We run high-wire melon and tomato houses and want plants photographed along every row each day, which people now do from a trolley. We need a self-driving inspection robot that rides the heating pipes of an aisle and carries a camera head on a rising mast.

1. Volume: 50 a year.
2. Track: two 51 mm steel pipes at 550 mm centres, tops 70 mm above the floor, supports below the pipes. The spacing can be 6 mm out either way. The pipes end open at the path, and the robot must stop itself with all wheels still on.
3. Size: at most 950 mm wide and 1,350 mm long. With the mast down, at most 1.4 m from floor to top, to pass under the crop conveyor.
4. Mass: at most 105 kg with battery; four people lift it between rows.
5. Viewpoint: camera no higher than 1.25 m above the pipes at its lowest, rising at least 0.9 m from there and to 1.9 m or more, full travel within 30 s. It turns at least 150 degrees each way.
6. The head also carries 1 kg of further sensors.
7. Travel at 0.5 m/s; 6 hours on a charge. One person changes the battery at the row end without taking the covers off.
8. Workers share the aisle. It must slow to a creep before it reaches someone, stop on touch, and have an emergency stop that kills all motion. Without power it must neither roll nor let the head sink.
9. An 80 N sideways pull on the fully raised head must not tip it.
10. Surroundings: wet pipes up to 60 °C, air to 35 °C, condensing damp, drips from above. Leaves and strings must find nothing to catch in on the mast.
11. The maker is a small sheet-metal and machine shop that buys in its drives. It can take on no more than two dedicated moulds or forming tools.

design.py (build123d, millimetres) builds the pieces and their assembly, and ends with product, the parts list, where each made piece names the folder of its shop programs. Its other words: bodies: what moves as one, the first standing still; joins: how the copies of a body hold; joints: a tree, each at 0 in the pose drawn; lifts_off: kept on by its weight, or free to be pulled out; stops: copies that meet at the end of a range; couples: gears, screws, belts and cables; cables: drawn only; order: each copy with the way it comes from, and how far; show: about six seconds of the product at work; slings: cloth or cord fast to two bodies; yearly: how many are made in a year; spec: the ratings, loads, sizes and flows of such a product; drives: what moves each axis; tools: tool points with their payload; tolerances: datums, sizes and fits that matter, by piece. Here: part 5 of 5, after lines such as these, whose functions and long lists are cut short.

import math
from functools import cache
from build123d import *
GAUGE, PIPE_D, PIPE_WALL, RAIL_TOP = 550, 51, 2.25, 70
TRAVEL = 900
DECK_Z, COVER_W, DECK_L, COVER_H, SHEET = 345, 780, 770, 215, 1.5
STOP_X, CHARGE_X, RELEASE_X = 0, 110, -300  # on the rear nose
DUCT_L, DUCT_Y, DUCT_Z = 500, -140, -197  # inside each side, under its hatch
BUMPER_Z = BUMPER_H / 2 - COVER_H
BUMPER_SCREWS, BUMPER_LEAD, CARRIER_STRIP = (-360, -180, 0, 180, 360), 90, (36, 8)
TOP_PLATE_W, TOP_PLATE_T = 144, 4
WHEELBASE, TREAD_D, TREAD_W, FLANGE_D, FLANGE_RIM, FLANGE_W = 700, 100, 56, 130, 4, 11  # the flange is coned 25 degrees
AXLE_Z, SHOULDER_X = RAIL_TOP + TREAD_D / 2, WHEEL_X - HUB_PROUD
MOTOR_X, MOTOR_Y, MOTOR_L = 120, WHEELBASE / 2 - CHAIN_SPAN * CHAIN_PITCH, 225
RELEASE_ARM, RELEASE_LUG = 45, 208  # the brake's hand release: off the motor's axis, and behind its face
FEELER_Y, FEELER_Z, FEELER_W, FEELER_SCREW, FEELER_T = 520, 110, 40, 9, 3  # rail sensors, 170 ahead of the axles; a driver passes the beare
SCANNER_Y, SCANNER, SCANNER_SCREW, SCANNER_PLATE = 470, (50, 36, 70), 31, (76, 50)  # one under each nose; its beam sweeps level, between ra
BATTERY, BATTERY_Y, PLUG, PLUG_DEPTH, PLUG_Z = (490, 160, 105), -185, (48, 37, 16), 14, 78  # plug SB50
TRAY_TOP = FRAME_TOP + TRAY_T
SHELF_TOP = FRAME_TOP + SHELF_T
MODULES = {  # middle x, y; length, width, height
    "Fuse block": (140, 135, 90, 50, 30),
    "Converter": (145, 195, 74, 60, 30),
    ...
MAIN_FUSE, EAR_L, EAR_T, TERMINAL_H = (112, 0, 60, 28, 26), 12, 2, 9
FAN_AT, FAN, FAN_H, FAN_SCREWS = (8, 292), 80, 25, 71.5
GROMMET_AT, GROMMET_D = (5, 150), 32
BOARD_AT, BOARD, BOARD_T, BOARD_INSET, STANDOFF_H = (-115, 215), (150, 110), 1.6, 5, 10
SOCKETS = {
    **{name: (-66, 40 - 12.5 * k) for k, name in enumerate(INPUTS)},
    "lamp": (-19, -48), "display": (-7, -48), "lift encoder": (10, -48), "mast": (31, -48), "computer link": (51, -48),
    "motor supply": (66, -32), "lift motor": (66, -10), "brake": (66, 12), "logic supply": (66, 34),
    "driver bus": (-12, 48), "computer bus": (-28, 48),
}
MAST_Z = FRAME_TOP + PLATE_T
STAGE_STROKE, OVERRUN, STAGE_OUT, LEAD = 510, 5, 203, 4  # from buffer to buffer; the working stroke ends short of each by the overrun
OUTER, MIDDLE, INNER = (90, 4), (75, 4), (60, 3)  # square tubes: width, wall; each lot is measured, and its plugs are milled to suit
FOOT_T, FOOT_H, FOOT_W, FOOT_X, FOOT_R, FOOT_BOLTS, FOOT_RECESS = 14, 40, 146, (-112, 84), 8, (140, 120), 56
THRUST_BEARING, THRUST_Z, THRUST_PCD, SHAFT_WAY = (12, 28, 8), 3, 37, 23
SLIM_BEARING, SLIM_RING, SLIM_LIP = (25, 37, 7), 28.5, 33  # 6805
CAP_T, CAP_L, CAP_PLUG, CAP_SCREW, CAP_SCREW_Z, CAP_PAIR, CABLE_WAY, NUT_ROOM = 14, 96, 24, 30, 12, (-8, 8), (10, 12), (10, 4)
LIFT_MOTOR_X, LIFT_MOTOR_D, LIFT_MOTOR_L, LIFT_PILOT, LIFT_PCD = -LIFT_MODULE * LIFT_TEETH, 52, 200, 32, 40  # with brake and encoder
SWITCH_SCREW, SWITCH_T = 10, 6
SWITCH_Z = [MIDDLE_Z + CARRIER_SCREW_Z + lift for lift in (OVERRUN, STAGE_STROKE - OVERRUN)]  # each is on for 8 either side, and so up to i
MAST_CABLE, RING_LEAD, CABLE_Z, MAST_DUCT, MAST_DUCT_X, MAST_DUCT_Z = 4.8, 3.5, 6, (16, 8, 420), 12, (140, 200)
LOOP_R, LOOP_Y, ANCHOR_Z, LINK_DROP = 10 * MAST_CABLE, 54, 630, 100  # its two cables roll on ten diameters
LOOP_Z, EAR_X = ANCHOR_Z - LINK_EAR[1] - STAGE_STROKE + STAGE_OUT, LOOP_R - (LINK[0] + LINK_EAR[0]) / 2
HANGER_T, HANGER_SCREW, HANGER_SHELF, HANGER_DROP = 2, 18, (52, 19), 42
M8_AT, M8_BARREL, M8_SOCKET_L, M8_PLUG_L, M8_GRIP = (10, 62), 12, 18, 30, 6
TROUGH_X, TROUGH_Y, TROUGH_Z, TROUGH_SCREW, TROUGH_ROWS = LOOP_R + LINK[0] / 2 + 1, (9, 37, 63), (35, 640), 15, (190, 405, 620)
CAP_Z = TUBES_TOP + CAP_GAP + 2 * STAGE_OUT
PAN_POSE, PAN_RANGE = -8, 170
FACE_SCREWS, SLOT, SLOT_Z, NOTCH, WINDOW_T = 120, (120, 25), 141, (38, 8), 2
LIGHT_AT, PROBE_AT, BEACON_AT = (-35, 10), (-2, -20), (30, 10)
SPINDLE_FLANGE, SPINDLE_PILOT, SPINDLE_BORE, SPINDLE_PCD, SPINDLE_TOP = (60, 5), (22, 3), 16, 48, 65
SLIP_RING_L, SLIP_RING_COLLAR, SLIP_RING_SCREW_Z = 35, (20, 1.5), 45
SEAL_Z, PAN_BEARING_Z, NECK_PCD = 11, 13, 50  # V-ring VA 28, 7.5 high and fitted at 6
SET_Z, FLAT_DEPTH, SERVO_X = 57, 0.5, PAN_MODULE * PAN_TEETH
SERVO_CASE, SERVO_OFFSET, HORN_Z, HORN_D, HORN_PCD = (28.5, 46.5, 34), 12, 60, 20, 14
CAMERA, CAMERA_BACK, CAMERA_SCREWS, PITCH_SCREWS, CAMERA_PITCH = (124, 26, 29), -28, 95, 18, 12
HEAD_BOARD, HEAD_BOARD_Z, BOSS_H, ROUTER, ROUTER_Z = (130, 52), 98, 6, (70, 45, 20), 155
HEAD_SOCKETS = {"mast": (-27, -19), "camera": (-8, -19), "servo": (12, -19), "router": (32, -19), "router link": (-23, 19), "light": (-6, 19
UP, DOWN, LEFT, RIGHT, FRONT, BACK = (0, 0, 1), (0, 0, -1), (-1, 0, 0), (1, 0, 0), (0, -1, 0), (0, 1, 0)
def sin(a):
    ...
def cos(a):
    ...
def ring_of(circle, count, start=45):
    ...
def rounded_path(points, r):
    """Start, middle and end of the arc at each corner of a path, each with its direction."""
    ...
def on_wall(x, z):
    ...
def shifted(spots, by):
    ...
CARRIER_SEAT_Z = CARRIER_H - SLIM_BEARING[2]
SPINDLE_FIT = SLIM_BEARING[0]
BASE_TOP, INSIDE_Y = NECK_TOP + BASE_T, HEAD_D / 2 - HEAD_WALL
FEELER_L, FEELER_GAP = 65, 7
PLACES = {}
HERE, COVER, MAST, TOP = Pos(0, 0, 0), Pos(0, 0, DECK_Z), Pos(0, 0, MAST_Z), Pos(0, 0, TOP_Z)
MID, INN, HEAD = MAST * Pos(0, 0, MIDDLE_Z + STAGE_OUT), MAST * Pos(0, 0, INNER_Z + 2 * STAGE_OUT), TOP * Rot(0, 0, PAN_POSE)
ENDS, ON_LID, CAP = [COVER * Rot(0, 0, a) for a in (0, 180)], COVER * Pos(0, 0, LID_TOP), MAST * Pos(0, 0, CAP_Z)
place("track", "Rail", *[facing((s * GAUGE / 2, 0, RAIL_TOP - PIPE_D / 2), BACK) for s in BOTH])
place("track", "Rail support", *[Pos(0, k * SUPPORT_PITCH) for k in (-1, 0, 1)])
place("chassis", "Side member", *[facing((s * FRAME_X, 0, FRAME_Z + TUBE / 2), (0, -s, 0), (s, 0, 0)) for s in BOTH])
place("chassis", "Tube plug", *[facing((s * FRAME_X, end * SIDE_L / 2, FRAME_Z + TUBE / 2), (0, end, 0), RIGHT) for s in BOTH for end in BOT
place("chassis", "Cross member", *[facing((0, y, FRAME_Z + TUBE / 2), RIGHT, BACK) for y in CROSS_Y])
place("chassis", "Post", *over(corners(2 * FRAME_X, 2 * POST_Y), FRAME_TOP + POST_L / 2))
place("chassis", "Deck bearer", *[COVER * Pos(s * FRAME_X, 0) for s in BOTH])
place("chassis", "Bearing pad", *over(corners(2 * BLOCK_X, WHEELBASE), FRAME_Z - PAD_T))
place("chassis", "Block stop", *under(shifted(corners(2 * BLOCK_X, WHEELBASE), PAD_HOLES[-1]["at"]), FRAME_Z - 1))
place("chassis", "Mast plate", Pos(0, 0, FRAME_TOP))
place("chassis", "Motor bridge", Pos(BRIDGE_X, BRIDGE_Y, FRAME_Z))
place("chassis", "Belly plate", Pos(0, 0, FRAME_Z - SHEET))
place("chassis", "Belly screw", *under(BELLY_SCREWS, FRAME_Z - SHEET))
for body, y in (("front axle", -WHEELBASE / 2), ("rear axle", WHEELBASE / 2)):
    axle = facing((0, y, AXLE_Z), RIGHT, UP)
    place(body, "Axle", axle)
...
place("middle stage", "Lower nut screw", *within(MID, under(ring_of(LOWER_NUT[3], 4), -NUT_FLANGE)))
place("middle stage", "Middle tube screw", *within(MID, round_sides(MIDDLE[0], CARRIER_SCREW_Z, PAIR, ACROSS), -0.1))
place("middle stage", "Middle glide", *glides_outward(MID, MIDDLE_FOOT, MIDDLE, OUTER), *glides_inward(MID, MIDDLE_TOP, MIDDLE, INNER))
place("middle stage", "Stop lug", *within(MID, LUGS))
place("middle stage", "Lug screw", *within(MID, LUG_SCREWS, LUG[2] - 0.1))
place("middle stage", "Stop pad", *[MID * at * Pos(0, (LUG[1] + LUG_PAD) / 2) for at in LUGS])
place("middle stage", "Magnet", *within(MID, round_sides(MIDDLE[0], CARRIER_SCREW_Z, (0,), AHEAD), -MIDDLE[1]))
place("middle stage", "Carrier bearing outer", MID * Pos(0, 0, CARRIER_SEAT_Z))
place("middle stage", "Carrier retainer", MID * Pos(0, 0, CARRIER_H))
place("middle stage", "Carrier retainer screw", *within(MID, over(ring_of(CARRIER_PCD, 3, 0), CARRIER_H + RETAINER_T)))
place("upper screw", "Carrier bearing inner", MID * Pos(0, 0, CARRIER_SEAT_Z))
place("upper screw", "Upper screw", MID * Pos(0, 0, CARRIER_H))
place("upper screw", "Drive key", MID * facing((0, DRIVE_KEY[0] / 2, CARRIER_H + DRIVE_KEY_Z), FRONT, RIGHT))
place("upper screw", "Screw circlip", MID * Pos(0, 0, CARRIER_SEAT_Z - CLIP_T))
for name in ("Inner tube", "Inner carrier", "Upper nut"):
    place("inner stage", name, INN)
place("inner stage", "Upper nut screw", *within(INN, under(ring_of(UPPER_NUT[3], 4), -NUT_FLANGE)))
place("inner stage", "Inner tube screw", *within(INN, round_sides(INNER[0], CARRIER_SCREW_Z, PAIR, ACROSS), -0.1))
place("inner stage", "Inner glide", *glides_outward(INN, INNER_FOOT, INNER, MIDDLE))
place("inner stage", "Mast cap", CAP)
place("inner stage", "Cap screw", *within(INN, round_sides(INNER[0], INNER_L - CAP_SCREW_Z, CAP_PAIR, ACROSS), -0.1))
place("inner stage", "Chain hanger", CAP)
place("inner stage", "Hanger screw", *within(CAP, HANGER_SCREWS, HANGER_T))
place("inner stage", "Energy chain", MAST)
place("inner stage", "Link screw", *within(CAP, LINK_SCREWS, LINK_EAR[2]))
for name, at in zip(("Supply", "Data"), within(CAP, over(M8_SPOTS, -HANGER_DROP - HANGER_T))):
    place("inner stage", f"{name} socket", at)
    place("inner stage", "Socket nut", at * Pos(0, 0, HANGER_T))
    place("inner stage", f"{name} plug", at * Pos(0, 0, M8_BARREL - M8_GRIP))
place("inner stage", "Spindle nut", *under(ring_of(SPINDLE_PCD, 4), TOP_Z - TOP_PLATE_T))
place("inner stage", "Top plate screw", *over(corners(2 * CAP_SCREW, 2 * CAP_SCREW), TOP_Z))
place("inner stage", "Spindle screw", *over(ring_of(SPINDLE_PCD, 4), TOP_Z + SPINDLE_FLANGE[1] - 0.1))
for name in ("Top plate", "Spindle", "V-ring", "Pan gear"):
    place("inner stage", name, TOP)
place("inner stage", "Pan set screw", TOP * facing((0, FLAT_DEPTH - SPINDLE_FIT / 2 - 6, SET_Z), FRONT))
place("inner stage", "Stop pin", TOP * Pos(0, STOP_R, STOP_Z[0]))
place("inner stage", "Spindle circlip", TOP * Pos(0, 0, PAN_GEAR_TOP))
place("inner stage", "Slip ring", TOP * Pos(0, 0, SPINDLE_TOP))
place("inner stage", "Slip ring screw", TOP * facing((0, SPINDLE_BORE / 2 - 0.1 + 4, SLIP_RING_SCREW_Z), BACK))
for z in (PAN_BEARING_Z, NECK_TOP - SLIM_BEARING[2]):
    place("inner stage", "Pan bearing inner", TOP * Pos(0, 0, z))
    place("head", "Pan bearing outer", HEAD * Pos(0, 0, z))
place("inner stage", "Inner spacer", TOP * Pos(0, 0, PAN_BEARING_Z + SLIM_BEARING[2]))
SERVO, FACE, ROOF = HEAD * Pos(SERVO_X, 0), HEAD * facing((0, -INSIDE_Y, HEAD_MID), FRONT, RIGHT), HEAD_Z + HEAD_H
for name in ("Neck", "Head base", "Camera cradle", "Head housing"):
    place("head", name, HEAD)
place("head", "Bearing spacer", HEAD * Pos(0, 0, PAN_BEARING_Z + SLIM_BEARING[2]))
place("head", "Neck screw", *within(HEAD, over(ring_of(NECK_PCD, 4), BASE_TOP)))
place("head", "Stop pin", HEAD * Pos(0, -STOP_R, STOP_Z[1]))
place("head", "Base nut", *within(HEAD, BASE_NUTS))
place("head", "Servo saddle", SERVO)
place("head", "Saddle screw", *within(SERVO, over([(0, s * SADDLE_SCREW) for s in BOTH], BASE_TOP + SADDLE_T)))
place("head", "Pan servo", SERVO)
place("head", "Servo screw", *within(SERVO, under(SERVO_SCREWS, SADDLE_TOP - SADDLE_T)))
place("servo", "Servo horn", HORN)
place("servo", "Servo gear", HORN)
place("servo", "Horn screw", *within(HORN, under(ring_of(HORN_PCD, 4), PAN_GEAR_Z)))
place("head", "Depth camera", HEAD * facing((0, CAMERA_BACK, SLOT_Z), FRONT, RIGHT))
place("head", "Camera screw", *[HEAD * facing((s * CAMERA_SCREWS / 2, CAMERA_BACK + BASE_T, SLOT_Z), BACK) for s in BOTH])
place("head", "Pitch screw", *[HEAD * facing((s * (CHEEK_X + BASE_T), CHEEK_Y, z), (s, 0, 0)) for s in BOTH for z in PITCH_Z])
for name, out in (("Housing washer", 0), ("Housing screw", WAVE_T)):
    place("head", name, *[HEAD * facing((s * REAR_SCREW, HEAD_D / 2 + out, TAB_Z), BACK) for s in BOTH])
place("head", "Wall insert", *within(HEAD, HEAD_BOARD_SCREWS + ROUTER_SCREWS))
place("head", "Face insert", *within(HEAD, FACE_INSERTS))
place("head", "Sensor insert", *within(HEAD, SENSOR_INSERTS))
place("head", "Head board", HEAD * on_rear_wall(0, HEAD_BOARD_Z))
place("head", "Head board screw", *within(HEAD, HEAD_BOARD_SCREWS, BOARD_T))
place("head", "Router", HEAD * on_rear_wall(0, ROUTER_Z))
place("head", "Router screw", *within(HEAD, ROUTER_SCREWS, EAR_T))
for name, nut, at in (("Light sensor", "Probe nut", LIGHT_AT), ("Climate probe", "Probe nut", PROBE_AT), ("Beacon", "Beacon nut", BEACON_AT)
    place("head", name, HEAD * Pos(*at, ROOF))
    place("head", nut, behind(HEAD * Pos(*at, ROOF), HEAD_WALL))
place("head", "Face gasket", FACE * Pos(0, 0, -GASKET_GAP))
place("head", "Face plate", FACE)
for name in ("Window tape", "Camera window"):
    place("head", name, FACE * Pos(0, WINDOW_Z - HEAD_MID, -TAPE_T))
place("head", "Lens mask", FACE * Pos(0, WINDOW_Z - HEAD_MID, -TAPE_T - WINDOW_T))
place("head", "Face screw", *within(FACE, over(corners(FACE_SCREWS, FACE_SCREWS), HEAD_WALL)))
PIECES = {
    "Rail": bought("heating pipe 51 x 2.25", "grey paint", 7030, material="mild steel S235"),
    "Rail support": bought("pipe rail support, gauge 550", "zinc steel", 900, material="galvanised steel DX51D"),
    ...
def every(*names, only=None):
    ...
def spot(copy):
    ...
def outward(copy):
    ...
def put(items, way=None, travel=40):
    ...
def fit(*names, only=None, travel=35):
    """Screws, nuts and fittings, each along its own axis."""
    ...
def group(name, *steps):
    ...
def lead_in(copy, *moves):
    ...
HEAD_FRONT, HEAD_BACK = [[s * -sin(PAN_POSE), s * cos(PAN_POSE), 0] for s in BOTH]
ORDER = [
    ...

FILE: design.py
    *[group(f"clamp {k}", put(f"Battery clamp-{k}"), put(f"Clamp foam-{k}", DOWN)) for k in (1, 2)],
    group("shelf", put("Electronics shelf"), fit(*MODULES, "Module screw", "Fan", "Fan guard", "Fan screw", "Grommet", "Standoff", "Motion board", "Board screw", travel=60)),
    group(
        "bellows", put("Lower bellows frame"), put("Bellows front-1", FRONT, 130), put("Upper bellows frame", BACK, 130), put("Bellows rib", BACK, 130),
        put("Bellows side-1", RIGHT, 130), put("Bellows side-2", LEFT, 130), put("Bellows front-2", BACK, 130),
    ),
    group("flared foot", put("Flared foot"), [lead_in(nut, (0, 0, 4), (0, -math.copysign(50, spot(nut).position.Y), 0), (0, 0, -40)) for nut in every("Flare nut")], put("@bellows", UP), fit("Lower cuff screw")),
    group(
        "cover", put("Deck"), put("Cover side", DOWN), put("Cover end-1", FRONT), put("Cover end-2", BACK), fit("Side nut", "Handle", "Handle screw", "Cable duct"),
        *[[put(f"Bumper carrier-{k}", way), put(f"Bumper-{k}", way)] for k, way in ((1, FRONT), (2, BACK))], fit("Bumper screw", "Lead bush", "Bumper cap"),
        put(every("Key switch", "Switch key"), outward("Key switch-1"), 50), fit("Sonar", "Sonar nut", *list(CONTROLS)[1:], "Panel nut", "Toggle nut", "Lamp nut", travel=50),
    ),
    group("lid", put("Deck lid"), put("Coaming-1", UP), put("Coaming-2", UP), put("Lid gasket", DOWN), put("Flare gasket", UP), put("@flared foot", UP), fit("Flare screw")),
    group("neck", put("Neck"), put("Stop pin-2", DOWN), put(every("Pan bearing outer", "Pan bearing inner", only=[1]), UP), put("Bearing spacer", UP), put("Inner spacer", UP), put(every("Pan bearing outer", "Pan bearing inner", only=[2]), UP)),
    group("spindle", put("Spindle"), put("Stop pin-1", UP, 70)),
    group("top plate", put("Top plate"), fit("Spindle nut", travel=10), put("@spindle", UP), fit("Spindle screw"), put("Slip ring", UP, 50), fit("Slip ring screw", travel=8)),
    group("head base", put("Head base"), fit("Base nut", travel=10)),
    group("servo", put("Servo saddle"), put(every("Pan servo", "Servo horn"), UP), fit("Servo screw"), put("Servo gear", DOWN), fit("Horn screw")),
    group("camera", put("Camera cradle"), fit("Depth camera", "Camera screw")),
    group("housing", put("Head housing"), fit("Face gasket", "Wall insert", "Face insert", "Sensor insert", "Head board", "Head board screw", "Router", "Router screw", "Light sensor", "Climate probe", "Beacon", "Probe nut", "Beacon nut", travel=20)),
    group("face", put("Face plate"), put("Window tape", HEAD_BACK), put("Camera window", HEAD_BACK), put("Lens mask", HEAD_BACK)),
    group(
        "robot", put("@frame"), put("@axle 1", DOWN, 100), put("@axle 2", DOWN, 100), fit("Block washer", "Block bolt"),
        put("@drive", DOWN, 100), fit("Bracket washer", "Bracket bolt"), {"put": ["Chain-1"], "in_place": "wound"}, put("Chain guard", DOWN, 100), fit("Guard screw"),
        fit("Rail sensor bracket", "Sensor bracket screw"), put("Rail sensor", UP, 60), fit("Rail sensor nut", travel=50), put("Scanner", DOWN), fit("Scanner screw"),
        put("@column", UP, 200), fit("Foot washer", "Foot bolt", "Main fuse", "Fuse screw"), put("Belly plate", DOWN), fit("Belly screw"),
        put("@shelf", UP, 160), fit("Shelf screw"), put("@cover", UP, 1320), fit("Cover screw"), put("@lid", UP, 1100), fit("Lid screw"),
        put("@clamp 1", LEFT, 200), put("Battery", RIGHT, 680), put("@clamp 2", RIGHT, 200), fit("Clamp screw", "Battery plug", "Hatch", "Hatch screw"),
        fit("Supply plug", "Data plug", travel=10), put("@top plate", UP), fit("Top plate screw", "Upper cuff screw"),
        put("V-ring", UP, 70), put("@neck", UP, 70), put("@head base", UP), fit("Neck screw"), put("Pan gear", UP), fit("Pan set screw", travel=8), put("Spindle circlip", UP),
        put("@servo", UP), fit("Saddle screw"), put("@camera", UP), fit("Pitch screw"), put("@housing", HEAD_BACK, 150), fit("Housing washer", "Housing screw"), put("@face", HEAD_FRONT), fit("Face screw"),
    ),
    put("@robot", UP, 100),
]


def pairs(these, those, how):
    return [[a, b, how] for a in these for b in those]


def each_to(these, those, how):
    return [[a, those[k * len(those) // len(these)], how] for k, a in enumerate(these)]


BELLOWS = every("Bellows front", "Bellows side")
JOINS = [
    *pairs(every("Rail"), every("Rail support"), "rests"),
    # MIG fillets on the frame; TIG corner seams on the cover, ground flush
    *pairs(every("Cross member"), every("Side member"), "weld"),
    *[[f"{name}-{k + 1}", f"{to}-{k % 2 + 1}", "weld"] for name, to in (("Post", "Side member"), ("Post", "Deck bearer"), ("Bearing pad", "Side member")) for k in range(4)],
    *pairs(["Mast plate-1"], every("Cross member", only=(2, 3)), "weld"),
    *pairs(["Motor bridge-1"], every("Cross member", only=(3, 4)), "weld"),
    *pairs(["Battery tray-1"], every("Side member"), "weld"),
    *each_to(every("Scanner plate"), ["Cross member-4", "Cross member-1"], "weld"),
    *pairs(["Deck-1"], every("Cover side", "Cover end"), "weld"),
    *pairs(["Deck lid-1"], every("Coaming"), "weld"),
    ["Lid gasket-1", "Deck lid-1", "glue"],
    [*every("Coaming"), "weld"],
    *pairs(every("Cover side"), every("Cover end"), "weld"),
    *each_to(every("Bumper"), every("Bumper carrier"), "glue"),
    *each_to(every("Lead bush"), every("Bumper carrier"), "press"),
    *each_to(every("Bumper cap"), every("Bumper"), "glue"),
    *pairs(BELLOWS[:2], BELLOWS[2:], "sew"),  # the tape that binds the mitres isn't drawn
    *pairs(every("Bellows rib"), BELLOWS, "glue"),
    *pairs(BELLOWS, every("Lower bellows frame", "Upper bellows frame"), "glue"),
    *each_to(every("Tube plug"), every("Side member"), "press"),  # the plugs' ribs are drawn flat
    *each_to(every("Side rivet nut"), every("Side member"), "crimp"),
    *each_to(every("Belly rivet nut"), every("Cross member", only=(2, 3)), "crimp"),
    *each_to(every("Shelf rivet nut"), every("Cross member", only=(3, 4)), "crimp"),
    *pairs(every("Flare nut"), ["Flared foot-1"], "press"),
    *pairs(every("Tray nut"), ["Battery tray-1"], "press"),
    *each_to(every("Side nut"), every("Cover side"), "press"),
    *each_to(every("Cable duct"), every("Cover side"), "glue"),
    *each_to(every("Mast duct"), ["Outer tube-1", "Chain trough-1"], "glue"),
    *pairs(every("Anchor nut"), ["Chain trough-1"], "press"),
    *pairs(every("Spindle nut"), ["Top plate-1"], "press"),
    *pairs(every("Stop pad"), ["Middle tube-1"], "glue"),
    *each_to(every("Block stop"), every("Bearing pad"), "press"),
    *each_to(every("Tyre"), every("Rail wheel"), "overmould"),
    ["Drive key-1", "Upper screw-1", "glue"],
    ["Screw circlip-1", "Upper screw-1", "snap"],
    ["Spindle circlip-1", "Spindle-1", "snap"],
    ["Lens mask-1", "Camera window-1", "glue"],
    *pairs(every("Wall insert", "Face insert", "Sensor insert"), ["Head housing-1"], "press"),  # knurled and set hot
    *pairs(every("Buffer"), ["Column foot-1"], "glue"),
    ["Display-1", "Deck-1", "snap"],
    *each_to(every("Clamp foam"), every("Battery clamp"), "glue"),
    ["Battery plug-1", "Battery-1", "press"],
    ["Grommet-1", "Electronics shelf-1", "snap"],
    ["Magnet-1", "Middle tube-1", "glue"],
    *pairs(["Window tape-1"], ["Face plate-1", "Camera window-1"], "glue"),
    ["V-ring-1", "Spindle-1", "press"],
    ["Stop pin-1", "Spindle-1", "press"],
    ["Stop pin-2", "Neck-1", "press"],
    *pairs(every("Base nut"), ["Head base-1"], "press"),
    ["Face gasket-1", "Head housing-1", "glue"],
]


def along(body, r, points, base=HERE):
    """A run through corner points, with bends of the radius r."""
    first, arcs, last = rounded_path([(base * Pos(p)).position for p in points], r)
    return [[body, [round(v, 1) for v in p], [round(v, 3) for v in way]] for p, way in (first, *[end for arc in arcs for end in arc[::2]], last)]


def cable(d, colour, *points, body="chassis", base=HERE, bend=3.1):
    return {"d": d, "finish": f"{colour} plastic", "through": along(body, bend * d, points, base)}


def pole(name, offset, z):
    """Up from a unit's terminal strip to the height z."""
    x, y, _, width, height = MODULES[name]
    return [(x + offset, y + 8 - width / 2, level) for level in (SHELF_TOP + height + TERMINAL_H, z)]


def socket(name, z):
    x, y = SOCKETS[name]
    return [(BOARD_AT[0] + x, BOARD_AT[1] + y, level) for level in (SHELF_TOP + STANDOFF_H + BOARD_T, z)]


def fuse_pole(y, z):
    return [(MAIN_FUSE[0] + MAIN_FUSE[3] / 2 - 8, y, level) for level in (MAST_Z + MAIN_FUSE[4] + TERMINAL_H, z)]


def tail(copy, length, side=0, out=25):
    """Out of the back of a panel fitting."""
    return [tuple((spot(copy) * Pos(side, 0, -depth)).position) for depth in (length, length + out)]


def safety(name, z):
    """From the height z down to a terminal of the safety relay."""
    return pole("Safety relay", 6.4 * (SAFETY_POLES.index(name) - len(SAFETY_POLES) // 2), z)[::-1]


def ducted(side, slot, z):
    """From the front bay through the duct in a cover side, then in and up to the height z."""
    x, level, enter, leave = side * (COVER_W / 2 - 9 - 9 * (slot % 2)), DECK_Z + DUCT_Z - 4 + 8 * (slot // 2), -420 - 8 * slot, 130 + 8 * slot
    return [(side * 335, enter, 245), (side * 335, enter, level), (x, enter, level), (x, leave, level), (side * 255, leave, z)]


def through_shelf(k, low, z):
    x, y = shifted(ring_of(GROMMET_D / 2, 6, 0), GROMMET_AT)[k]
    return [(x, y, low), (x, y, z)]


def bumper_lead(end, z):
    at = end * on_wall(BUMPER_LEAD, BUMPER_Z)
    inside = (at * Pos(0, 0, -70)).position
    return [tuple((at * Pos(0, 0, CARRIER_STRIP[1])).position), tuple(inside), (inside.X, inside.Y, z)]


def motor_lead(k, z):
    x, y = MOTOR_X - MOTOR_L + 34 + 6 * k, MOTOR_Y + 3 * (k - 1)
    return [(x, y, AXLE_Z + 35), (x, y, 176), *through_shelf(k, 176, z)]


def battery_lead(side, y):
    end, lane, z = BATTERY[0] / 2 - PLUG_DEPTH + PLUG[0], BATTERY_Y + 8 * side, TRAY_TOP + PLUG_Z
    return [(end, lane, z), (end + 28 - 8 * side, lane, z), (end + 28 - 8 * side, y, z), *fuse_pole(y, z)[::-1]]


def lift_lead(x, z):
    top = MAST_Z + FOOT_T + LIFT_MOTOR_L
    return [(LIFT_MOTOR_X + x, 0, top), (LIFT_MOTOR_X + x, 0, top + 25), (LIFT_MOTOR_X + x, 70, top + 25), (LIFT_MOTOR_X + x, 70, z)]


def head_socket(name, y):
    x, z = HEAD_SOCKETS[name]
    return [(x, level, HEAD_BOARD_Z + z) for level in (INSIDE_Y - BOSS_H - BOARD_T, y)]


def router_port(x, y):
    return [(x, level, ROUTER_Z + 8 - ROUTER[1] / 2) for level in (INSIDE_Y - BOSS_H - ROUTER[2] - TERMINAL_H, y)]


def mast_cable(s, colour):
    """Up the trunking, over the trough's rim into the energy chain, and on to its socket on the hanger. The chain's loop moves as the middle stage does."""
    r, aside, anchor, loop, end = 3.1 * MAST_CABLE, s * (MAST_CABLE / 2 + 0.1), MAST_Z + ANCHOR_Z, MAST_Z + LOOP_Z, MAST_Z + CAP_Z - LINK_DROP
    x, back, lane, crook, turn = MAST_DUCT_X + aside, TROUGH_Y[2] + SHEET + MAST_DUCT[1] / 2, LOOP_Y + aside, MAST_Z + TROUGH_Z[1] + 25, end + 19 - 3 * s
    rise = [(px + 2 * aside, py, z) for px, py, z in socket("mast", 241 + 3 * s)] + [(x, 105, 241 + 3 * s), (x, back, 241 + 3 * s), (x, back, crook)]
    through = along("chassis", r, [*rise, (LOOP_R, lane, crook), (LOOP_R, lane, anchor - 10)])
    through += [["middle stage", [round(LOOP_R * cos(a), 1), lane, round(loop - LOOP_R * sin(a), 1)], [round(-sin(a), 3), 0, round(-cos(a), 3)]] for a in range(0, 181, 45)]
    tail_end = MAST_Z + CAP_Z - HANGER_DROP - HANGER_T - M8_SOCKET_L
    through += along("inner stage", r, [(-LOOP_R, lane, end - 20), (-LOOP_R, lane, turn), (s * M8_AT[0], M8_AT[1], turn), (s * M8_AT[0], M8_AT[1], tail_end)])
    return {"d": MAST_CABLE, "finish": f"{colour} rubber", "through": through}


def ring_lead(s, colour):
    """From the slip ring down the spindle, along the cap's channel and into its plug."""
    x, plug_top = s * (RING_LEAD / 2 + 0.25), M8_BARREL - M8_GRIP + M8_PLUG_L - HANGER_DROP - HANGER_T
    points = [(x, 0, CAP_T + TOP_PLATE_T + SPINDLE_TOP - SLIP_RING_L), (x, 0, CABLE_Z), (x, CAP_L / 2 + 1, CABLE_Z), (s * M8_AT[0], M8_AT[1], CABLE_Z), (s * M8_AT[0], M8_AT[1], plug_top)]
    return cable(RING_LEAD, colour, *points, body="inner stage", base=CAP)


def scanner_lead(end):
    return [(0, end * (SCANNER_Y - SCANNER[0] / 2 - out), BELLY_RUN) for out in (0, 25)]


SWITCH_Y, FEELER_TOP, BELLY_RUN = -OUTER[0] / 2 - SWITCH_T / 2, RAIL_TOP + FEELER_GAP + FEELER_L, 150
LOW_LIMIT, HIGH_LIMIT = [MAST_Z + z for z in SWITCH_Z]
SAFETY_POLES = (
    "stop state", "brake in", "brake out", "toggle", "sonar 1", "sonar 4", "scanner 1", "scanner 2", "stop", "rear bumper", "driver", "pilot", "supply", "contactor",
    "front bumper", "sonar 2", "sonar 3",
)

# Supply rails
#   25.6 V, 30 A: battery, its plug, main fuse, key switch, fuse block; 4 mm2 leads.
#   Charging, 15 A: the socket has its own fuse in the main fuse's holder, ahead of the key, so the robot charges locked off.
#   25.6 V travel, 25 A: fuse block, the contactor's first pole, travel driver (10 A, 20 peak).
#   25.6 V lift, pan and brakes, 7.5 A: fuse block, the contactor's second pole, motion board: lift bridge (3.3 A, 4.8 peak), a switch for each brake, and up the mast to the pan's converter.
#   25.6 V logic, 3 A: fuse block to the safety relay, on to the travel driver's logic and encoder, and to the motion board, which makes 5 V and 3.3 V and feeds sensors and mast.
#   12 V, 5 A: converter to computer and fan. In the head, 12 V, 2 A twice: switched for the servo; steady for camera, router, probes and beacon.
# Loads and inputs
#   Travel motor and its encoder: travel driver, told over CAN. Travel brake: switch on the motion board, in series with a contact of the safety relay.
#   Lift motor, its brake and Hall encoder, two limit switches, two rail sensors, lamp, display and the safety relay's state: motion board.
#   Pan servo with its encoder, light sensor, climate probe: RS-485 from the motion board, through the five-core mast cable, its plug, slip ring and head board.
#   Camera: Ethernet to the router, and through the two-pair mast cable to the computer. Both mast cables are made for chains, down to 7.5 diameters.
# Safety relay
#   Stop button, either bumper or the charging socket's pilot contact drop the contactor, which feeds the lift brake's coil, and open the travel brake's: all three drives go dead and both brakes fall in.
#   It stays dropped until the toggle is worked and the contactor's mirror contact agrees. With a bumper still pressed, it then frees only the way back, at a creep.
#   The scanner at each end watches a field 950 wide that reaches 500 beyond the bumper, 113 above the floor: over rails and supports, under the cover.
#   While anything stands in it, or within 400 of the two sonars above it, and for 2 s after, the relay holds the travel driver to a creep of 100 mm/s toward that end.
# Leads of 5 mm in red and black are single cores; all others are sheathed, with both poles and their signals, and end in keyed plugs.
# Plugs are alike only where their pin-outs are
#   Motion board: logic supply Mini-Fit 2, motor supply NV 2, lift motor with its brake VH 4, travel brake Micro-Fit 2; display XH 2, inputs XH 3, encoder XH 4, mast XH 9; lamp PH 2, CAN PH 3, Ethernet PH 4.
#   Head board: 12 V outlets XH 2, sensors XH 4, mast XH 9, servo Micro-Fit 4, Ethernet PH 4.
CABLES = [
    cable(5, "red", *battery_lead(1, -20)),
    cable(5, "black", *battery_lead(-1, -10)),
    cable(5, "red", *tail("Key switch-1", 42, 5), *ducted(1, 0, 258), *fuse_pole(0, 258)[::-1]),
    cable(5, "red", *tail("Key switch-1", 42, -5, 45), *ducted(1, 1, 266), *pole("Fuse block", 35, 266)[::-1]),
    cable(5, "black", *fuse_pole(10, 274), *pole("Fuse block", 25, 274)[::-1]),
    cable(6, "black", *tail("Charging socket-1", 30, 4, 22), (190, 385, 275), (190, 60, 290), *fuse_pole(20, 290)[::-1]),
    cable(5, "red", *pole("Fuse block", 15, 282), *pole("Contactor", 16, 282)[::-1]),
    cable(5, "red", *pole("Contactor", 8, 328), *pole("Travel driver", 45, 328)[::-1]),
    cable(5, "black", *pole("Fuse block", -25, 334), *pole("Travel driver", 33, 334)[::-1]),
    cable(5, "grey", *pole("Fuse block", 5, 282), *pole("Contactor", -8, 282)[::-1]),
    cable(5, "grey", *pole("Contactor", -16, 280), *socket("motor supply", 280)[::-1]),
    cable(4, "grey", *pole("Fuse block", -15, 255), *pole("Converter", -22, 255)[::-1]),
    cable(4, "grey", *pole("Fuse block", -5, 290), *safety("supply", 290)),
    cable(4, "grey", *pole("Fuse block", -35, 262), *socket("logic supply", 262)[::-1]),
    cable(4, "grey", *pole("Converter", -14, 273), *pole("Computer", 50, 273)[::-1]),
    cable(3, "black", (FAN_AT[0] + FAN / 2, FAN_AT[1] - 20, SHELF_TOP + 15), (70, FAN_AT[1] - 20, SHELF_TOP + 15), (70, 200, 250), *pole("Converter", -28, 250)[::-1]),
    cable(3, "yellow", *pole("Contactor", 0, 275), *safety("contactor", 275)),
    cable(4, "yellow", *pole("Travel driver", 20, 278), *safety("driver", 278)),
    cable(3, "yellow", *socket("stop state", 284), *safety("stop state", 284)),
    cable(4, "yellow", *tail("Stop button-1", 42, 0, 16), (60, 420, 258), (80, 350, 300), *safety("stop", 300)),
    cable(3, "yellow", *tail("Charging socket-1", 30, -5, 16), (140, 380, 285), *safety("pilot", 285)),
    cable(4, "yellow", *bumper_lead(ENDS[0], 238), *ducted(1, 2, 296), *safety("front bumper", 296)),

    cable(4, "yellow", *bumper_lead(ENDS[1], 245), (50, 460, 245), (75, 390, 292), *safety("rear bumper", 292)),
    cable(3, "yellow", *tail("Toggle-1", 30), *ducted(-1, 0, 304), *safety("toggle", 304)),
    cable(4, "black", *tail("Sonar-1", 45, 0, 16), (-325, -474, 245), *ducted(-1, 3, 310), *safety("sonar 1", 310)),
    cable(4, "black", *tail("Sonar-2", 45, 0, 16), (325, -474, 245), *ducted(1, 3, 304), *safety("sonar 2", 304)),
    cable(4, "black", *tail("Sonar-3", 45), (250, 440, 250), (185, 370, 310), *safety("sonar 3", 310)),
    cable(4, "black", *tail("Sonar-4", 45), (-250, 440, 250), (-185, 370, 316), *safety("sonar 4", 316)),
    cable(4, "black", *scanner_lead(1), (-30, 385, 176), (-30, 150, 176), *through_shelf(3, 176, 322), *safety("scanner 1", 322)),
    cable(4, "black", *scanner_lead(-1), *through_shelf(5, BELLY_RUN, 316), *safety("scanner 2", 316)),
    cable(6, "orange", *motor_lead(1, 268), *pole("Travel driver", -45, 268)[::-1]),
    cable(4, "green", *motor_lead(0, 276), *pole("Travel driver", -28, 276)[::-1]),
    cable(3, "grey", *socket("brake", 290), *safety("brake in", 290)),
    cable(3, "grey", *motor_lead(2, 296), *safety("brake out", 296)),
    cable(5, "black", *tail("Brake release-1", 40, 0, 45), (RELEASE_X, MOTOR_Y + RELEASE_ARM, 225), *[(x, MOTOR_Y + RELEASE_ARM, AXLE_Z) for x in (RELEASE_X, MOTOR_X - RELEASE_LUG)], bend=10),
    cable(4, "purple", *socket("driver bus", 298), *pole("Travel driver", -12, 298)[::-1]),
    cable(4, "purple", *socket("computer bus", 270), *pole("Computer", -31, 270)[::-1]),
    cable(4, "blue", *pole("Computer", 25, 288), *socket("computer link", 288)[::-1]),
    cable(5, "orange", *lift_lead(10, 290), *socket("lift motor", 272)[::-1]),
    cable(4, "green", *lift_lead(-10, 290), *socket("lift encoder", 255)[::-1]),
    cable(3, "grey", (0, SWITCH_Y, LOW_LIMIT + 7), (0, SWITCH_Y, 300), (60, SWITCH_Y - 6, 300), (60, 85, 300), *socket("low limit", 300)[::-1]),
    cable(3, "grey", (0, SWITCH_Y, HIGH_LIMIT - 7), (0, SWITCH_Y, 312), (60, SWITCH_Y - 6, 312), (60, 85, 312), *socket("high limit", 312)[::-1]),
    cable(4, "black", (-GAUGE / 2, -FEELER_Y, FEELER_TOP), (-GAUGE / 2, -FEELER_Y, 222), (-150, -500, 222), (-150, -500, BELLY_RUN), (-150, 120, BELLY_RUN), *through_shelf(4, BELLY_RUN, 250), *socket("front rail", 250)[::-1]),
    cable(4, "black", (GAUGE / 2, FEELER_Y, FEELER_TOP), (GAUGE / 2, FEELER_Y, 222), (-197, FEELER_Y, 222), (-197, 290, 240), *socket("rear rail", 258)[::-1]),
    cable(3, "grey", *tail("Lamp-1", 22, 0, 40), *ducted(-1, 1, 246), *socket("lamp", 246)[::-1]),
    cable(3, "grey", *tail("Display-1", 16, 0, 30), (120, -395, 250), *ducted(-1, 2, 254), *socket("display", 254)[::-1]),
    mast_cable(-1, "black"),
    mast_cable(1, "green"),
    ring_lead(-1, "black"),
    ring_lead(1, "green"),
    *[
        cable(3, colour, *points, body="head", base=HEAD)
        for colour, points in (
            ("black", [*head_socket("servo", 12), (SERVO_X - SERVO_CASE[0] / 2, 12, HEAD_BOARD_Z + HEAD_SOCKETS["servo"][1])]),
            ("grey", [*head_socket("camera", 32), (-8, 28, 108), (-12, -5, SLOT_Z), (-12, CAMERA_BACK, SLOT_Z)]),
            ("grey", [*head_socket("router", 38), (22, 34, 110), (20, 8, 122), *router_port(20, 8)[::-1]]),
            ("blue", [router_port(8, 0)[0], (8, CAMERA_BACK, router_port(8, 0)[0][2])]),
            ("blue", [*head_socket("router link", 5), *router_port(-23, 5)[::-1]]),
            ("grey", [*head_socket("light", -6), (LIGHT_AT[0], -6, 135), (*LIGHT_AT, 160), (*LIGHT_AT, ROOF - 16)]),
            ("grey", [*head_socket("probe", 20), (*PROBE_AT, 120), (*PROBE_AT, ROOF - 16)]),
        )
    ],
    cable(4, "black", *head_socket("mast", 22), (0, 0, HEAD_BOARD_Z + HEAD_SOCKETS["mast"][1]), (0, 0, SPINDLE_TOP + SLIP_RING_COLLAR[1]), body="head", base=HEAD),
    cable(4, "black", *head_socket("beacon", BEACON_AT[1]), (*BEACON_AT, ROOF - 18), body="head", base=HEAD),
]

BODIES = {}
for name, places in PLACES.items():
    for k, (body, _) in enumerate(places):
        BODIES.setdefault(body, []).append(f"{name}-{k + 1}")


def joint(name, kind, on, moves, copy, axis, **more):
    return {"name": name, "type": kind, "on": on, "moves": moves, "at": list(spot(copy).position), "axis": list(axis), **more}


def seat(d, z):
    return {"general": "ISO 2768-mK", "features": [{"at": [0, 0, z], "d": d, "size": "H7", "ra": 1.6}]}


TOLERANCES = {
    "Column foot": seat(THRUST_BEARING[1], THRUST_Z + THRUST_BEARING[2]),
    "Middle carrier": seat(SLIM_BEARING[1], CARRIER_SEAT_Z + SLIM_BEARING[2] / 2),
    "Spindle": {"general": "ISO 2768-mK", "features": [{"at": [0, 0, PAN_BEARING_Z + SLIM_BEARING[2]], "d": SPINDLE_FIT, "size": "h6", "ra": 0.8}]},
    "Upper screw": {"general": "ISO 2768-mK", "features": [{"at": [0, 0, -SLIM_BEARING[2] / 2], "d": SLIM_BEARING[0], "size": "js6", "ra": 0.8}]},
    "Neck": seat(SLIM_BEARING[1], PAN_BEARING_Z + SLIM_BEARING[2]),
}
STAGE_RANGE, ROLLING = [-STAGE_OUT, STAGE_STROKE - STAGE_OUT], 360 / (math.pi * TREAD_D)
product = {
    "name": "Greenhouse rail inspection robot",
    "yearly": 50,
    "pieces": PIECES,
    "bodies": BODIES,
    "joins": JOINS,
    "joints": [
        {"name": "travel", "type": "slide", "on": "track", "moves": "chassis", "at": [0, 0, RAIL_TOP], "axis": FRONT, "range": [-TRAVEL, TRAVEL], "lifts_off": True},  # it rolls on flanged wheels, the whole row long; this range is that of the two bays
        joint("front axle", "hinge", "chassis", "front axle", "Axle-1", RIGHT),
        joint("rear axle", "hinge", "chassis", "rear axle", "Axle-2", RIGHT),
        joint("travel motor", "hinge", "chassis", "travel motor", "Travel motor shaft-1", RIGHT),
        joint("lift", "slide", "chassis", "middle stage", "Middle tube-1", UP, range=STAGE_RANGE),
        joint("lower screw", "hinge", "chassis", "lower screw", "Lower screw-1", UP),
        joint("lift motor", "hinge", "chassis", "lift motor", "Lift motor shaft-1", UP),
        joint("upper screw", "hinge", "middle stage", "upper screw", "Upper screw-1", UP),
        joint("upper lift", "slide", "middle stage", "inner stage", "Inner tube-1", UP, range=STAGE_RANGE),
        joint("pan", "hinge", "inner stage", "head", "Neck-1", UP, range=[-PAN_RANGE - PAN_POSE, PAN_RANGE - PAN_POSE]),
        joint("servo", "hinge", "head", "servo", "Servo horn-1", UP),
    ],
    "couples": [
        {"follows": "rear axle", "drive": "travel", "ratio": ROLLING, "between": ["Rail-2", "Tyre-4"], "friction": True},  # pressed on by the robot's weight
        {"follows": "front axle", "drive": "travel", "ratio": ROLLING, "between": ["Rail-1", "Tyre-1"], "friction": True},
        {"follows": "travel motor", "drive": "rear axle", "between": ["Motor sprocket-1", "Axle sprocket-1"], "belt": "Chain-1"},
        {"follows": "lower screw", "drive": "lift", "ratio": -360 / LEAD, "between": ["Lower screw-1", "Lower nut-1"]},
        {"follows": "lift motor", "drive": "lower screw", "ratio": -1, "between": ["Motor gear-1", "Screw gear-1"]},
        {"follows": "upper screw", "drive": "lower screw", "ratio": 1, "between": ["Drive key-1", "Lower screw-1"]},  # the key slides in the groove
        {"follows": "upper lift", "drive": "upper screw", "ratio": -LEAD / 360, "between": ["Upper nut-1", "Upper screw-1"]},
        {"follows": "servo", "drive": "pan", "ratio": 1, "between": ["Servo gear-1", "Pan gear-1"]},
    ],
    "stops": [
        {"joint": "lift", "at": STAGE_RANGE[0], "between": ["Middle tube-1", "Buffer-1"]},
        {"joint": "lift", "at": STAGE_RANGE[1], "between": ["Stop pad-1", "Lift stop-1"]},
    ],
    "slings": [[copy, "chassis", "inner stage"] for copy in (*BELLOWS, "Energy chain-1")],
    # Travel: 0.64 N m x 30 x 0.85 on a tread of 100. Lift: 0.19 N m x 10 x 0.8 on a lead of 4 at 30%; the head gets half the force at twice the speed.
    # Pan: 1.2 N m x 0.95, with the servo's current limited to 1.3 A for the peak.
    # On wet pipes, at a friction of 0.25, the braked axle slows it by 1.15 m/s2. With 50 ms of delay it stops in 135 from 500 mm/s, and the rail sensors look 170 ahead;
    # it falls to the creep of 100 mm/s within 170 of the scanner's 500; from the creep it stops in 9.5, and the bumpers give 16 after they have switched
    "drives": [
        {"joint": "travel", "by": ["Travel motor-1", "Travel motor shaft-1"], "rated": 320, "peak": 640, "speed": 500, "brake": True},
        {"joint": "lift", "by": ["Lift motor-1", "Lift motor shaft-1"], "rated": 700, "peak": 1000, "speed": 20, "brake": True},
        {"joint": "pan", "by": ["Pan servo-1", "Servo horn-1"], "rated": 1.1, "peak": 2, "speed": 90},
    ],
    "tools": [{"on": "Depth camera-1", "at": list(spot("Depth camera-1").position), "payload_kg": 1}],
    "tolerances": TOLERANCES,
    "cables": CABLES,
    "order": ORDER,
    "show": [
        {"move": {"travel": 500}, "seconds": 1.5},
        {"move": {"pan": 98, "lift": -110}, "seconds": 1.2},
        {"move": {"lift": 110}, "seconds": 1.8},
        {"move": {"pan": -82}, "seconds": 1.2},
        {"move": {"lift": 0}, "seconds": 1},
        {"move": {"travel": -450, "pan": 0}, "seconds": 2},
    ],
    "spec": {"grams": 110000, "volts": 25.6, "watts": 120, "run_hours": 6},
}
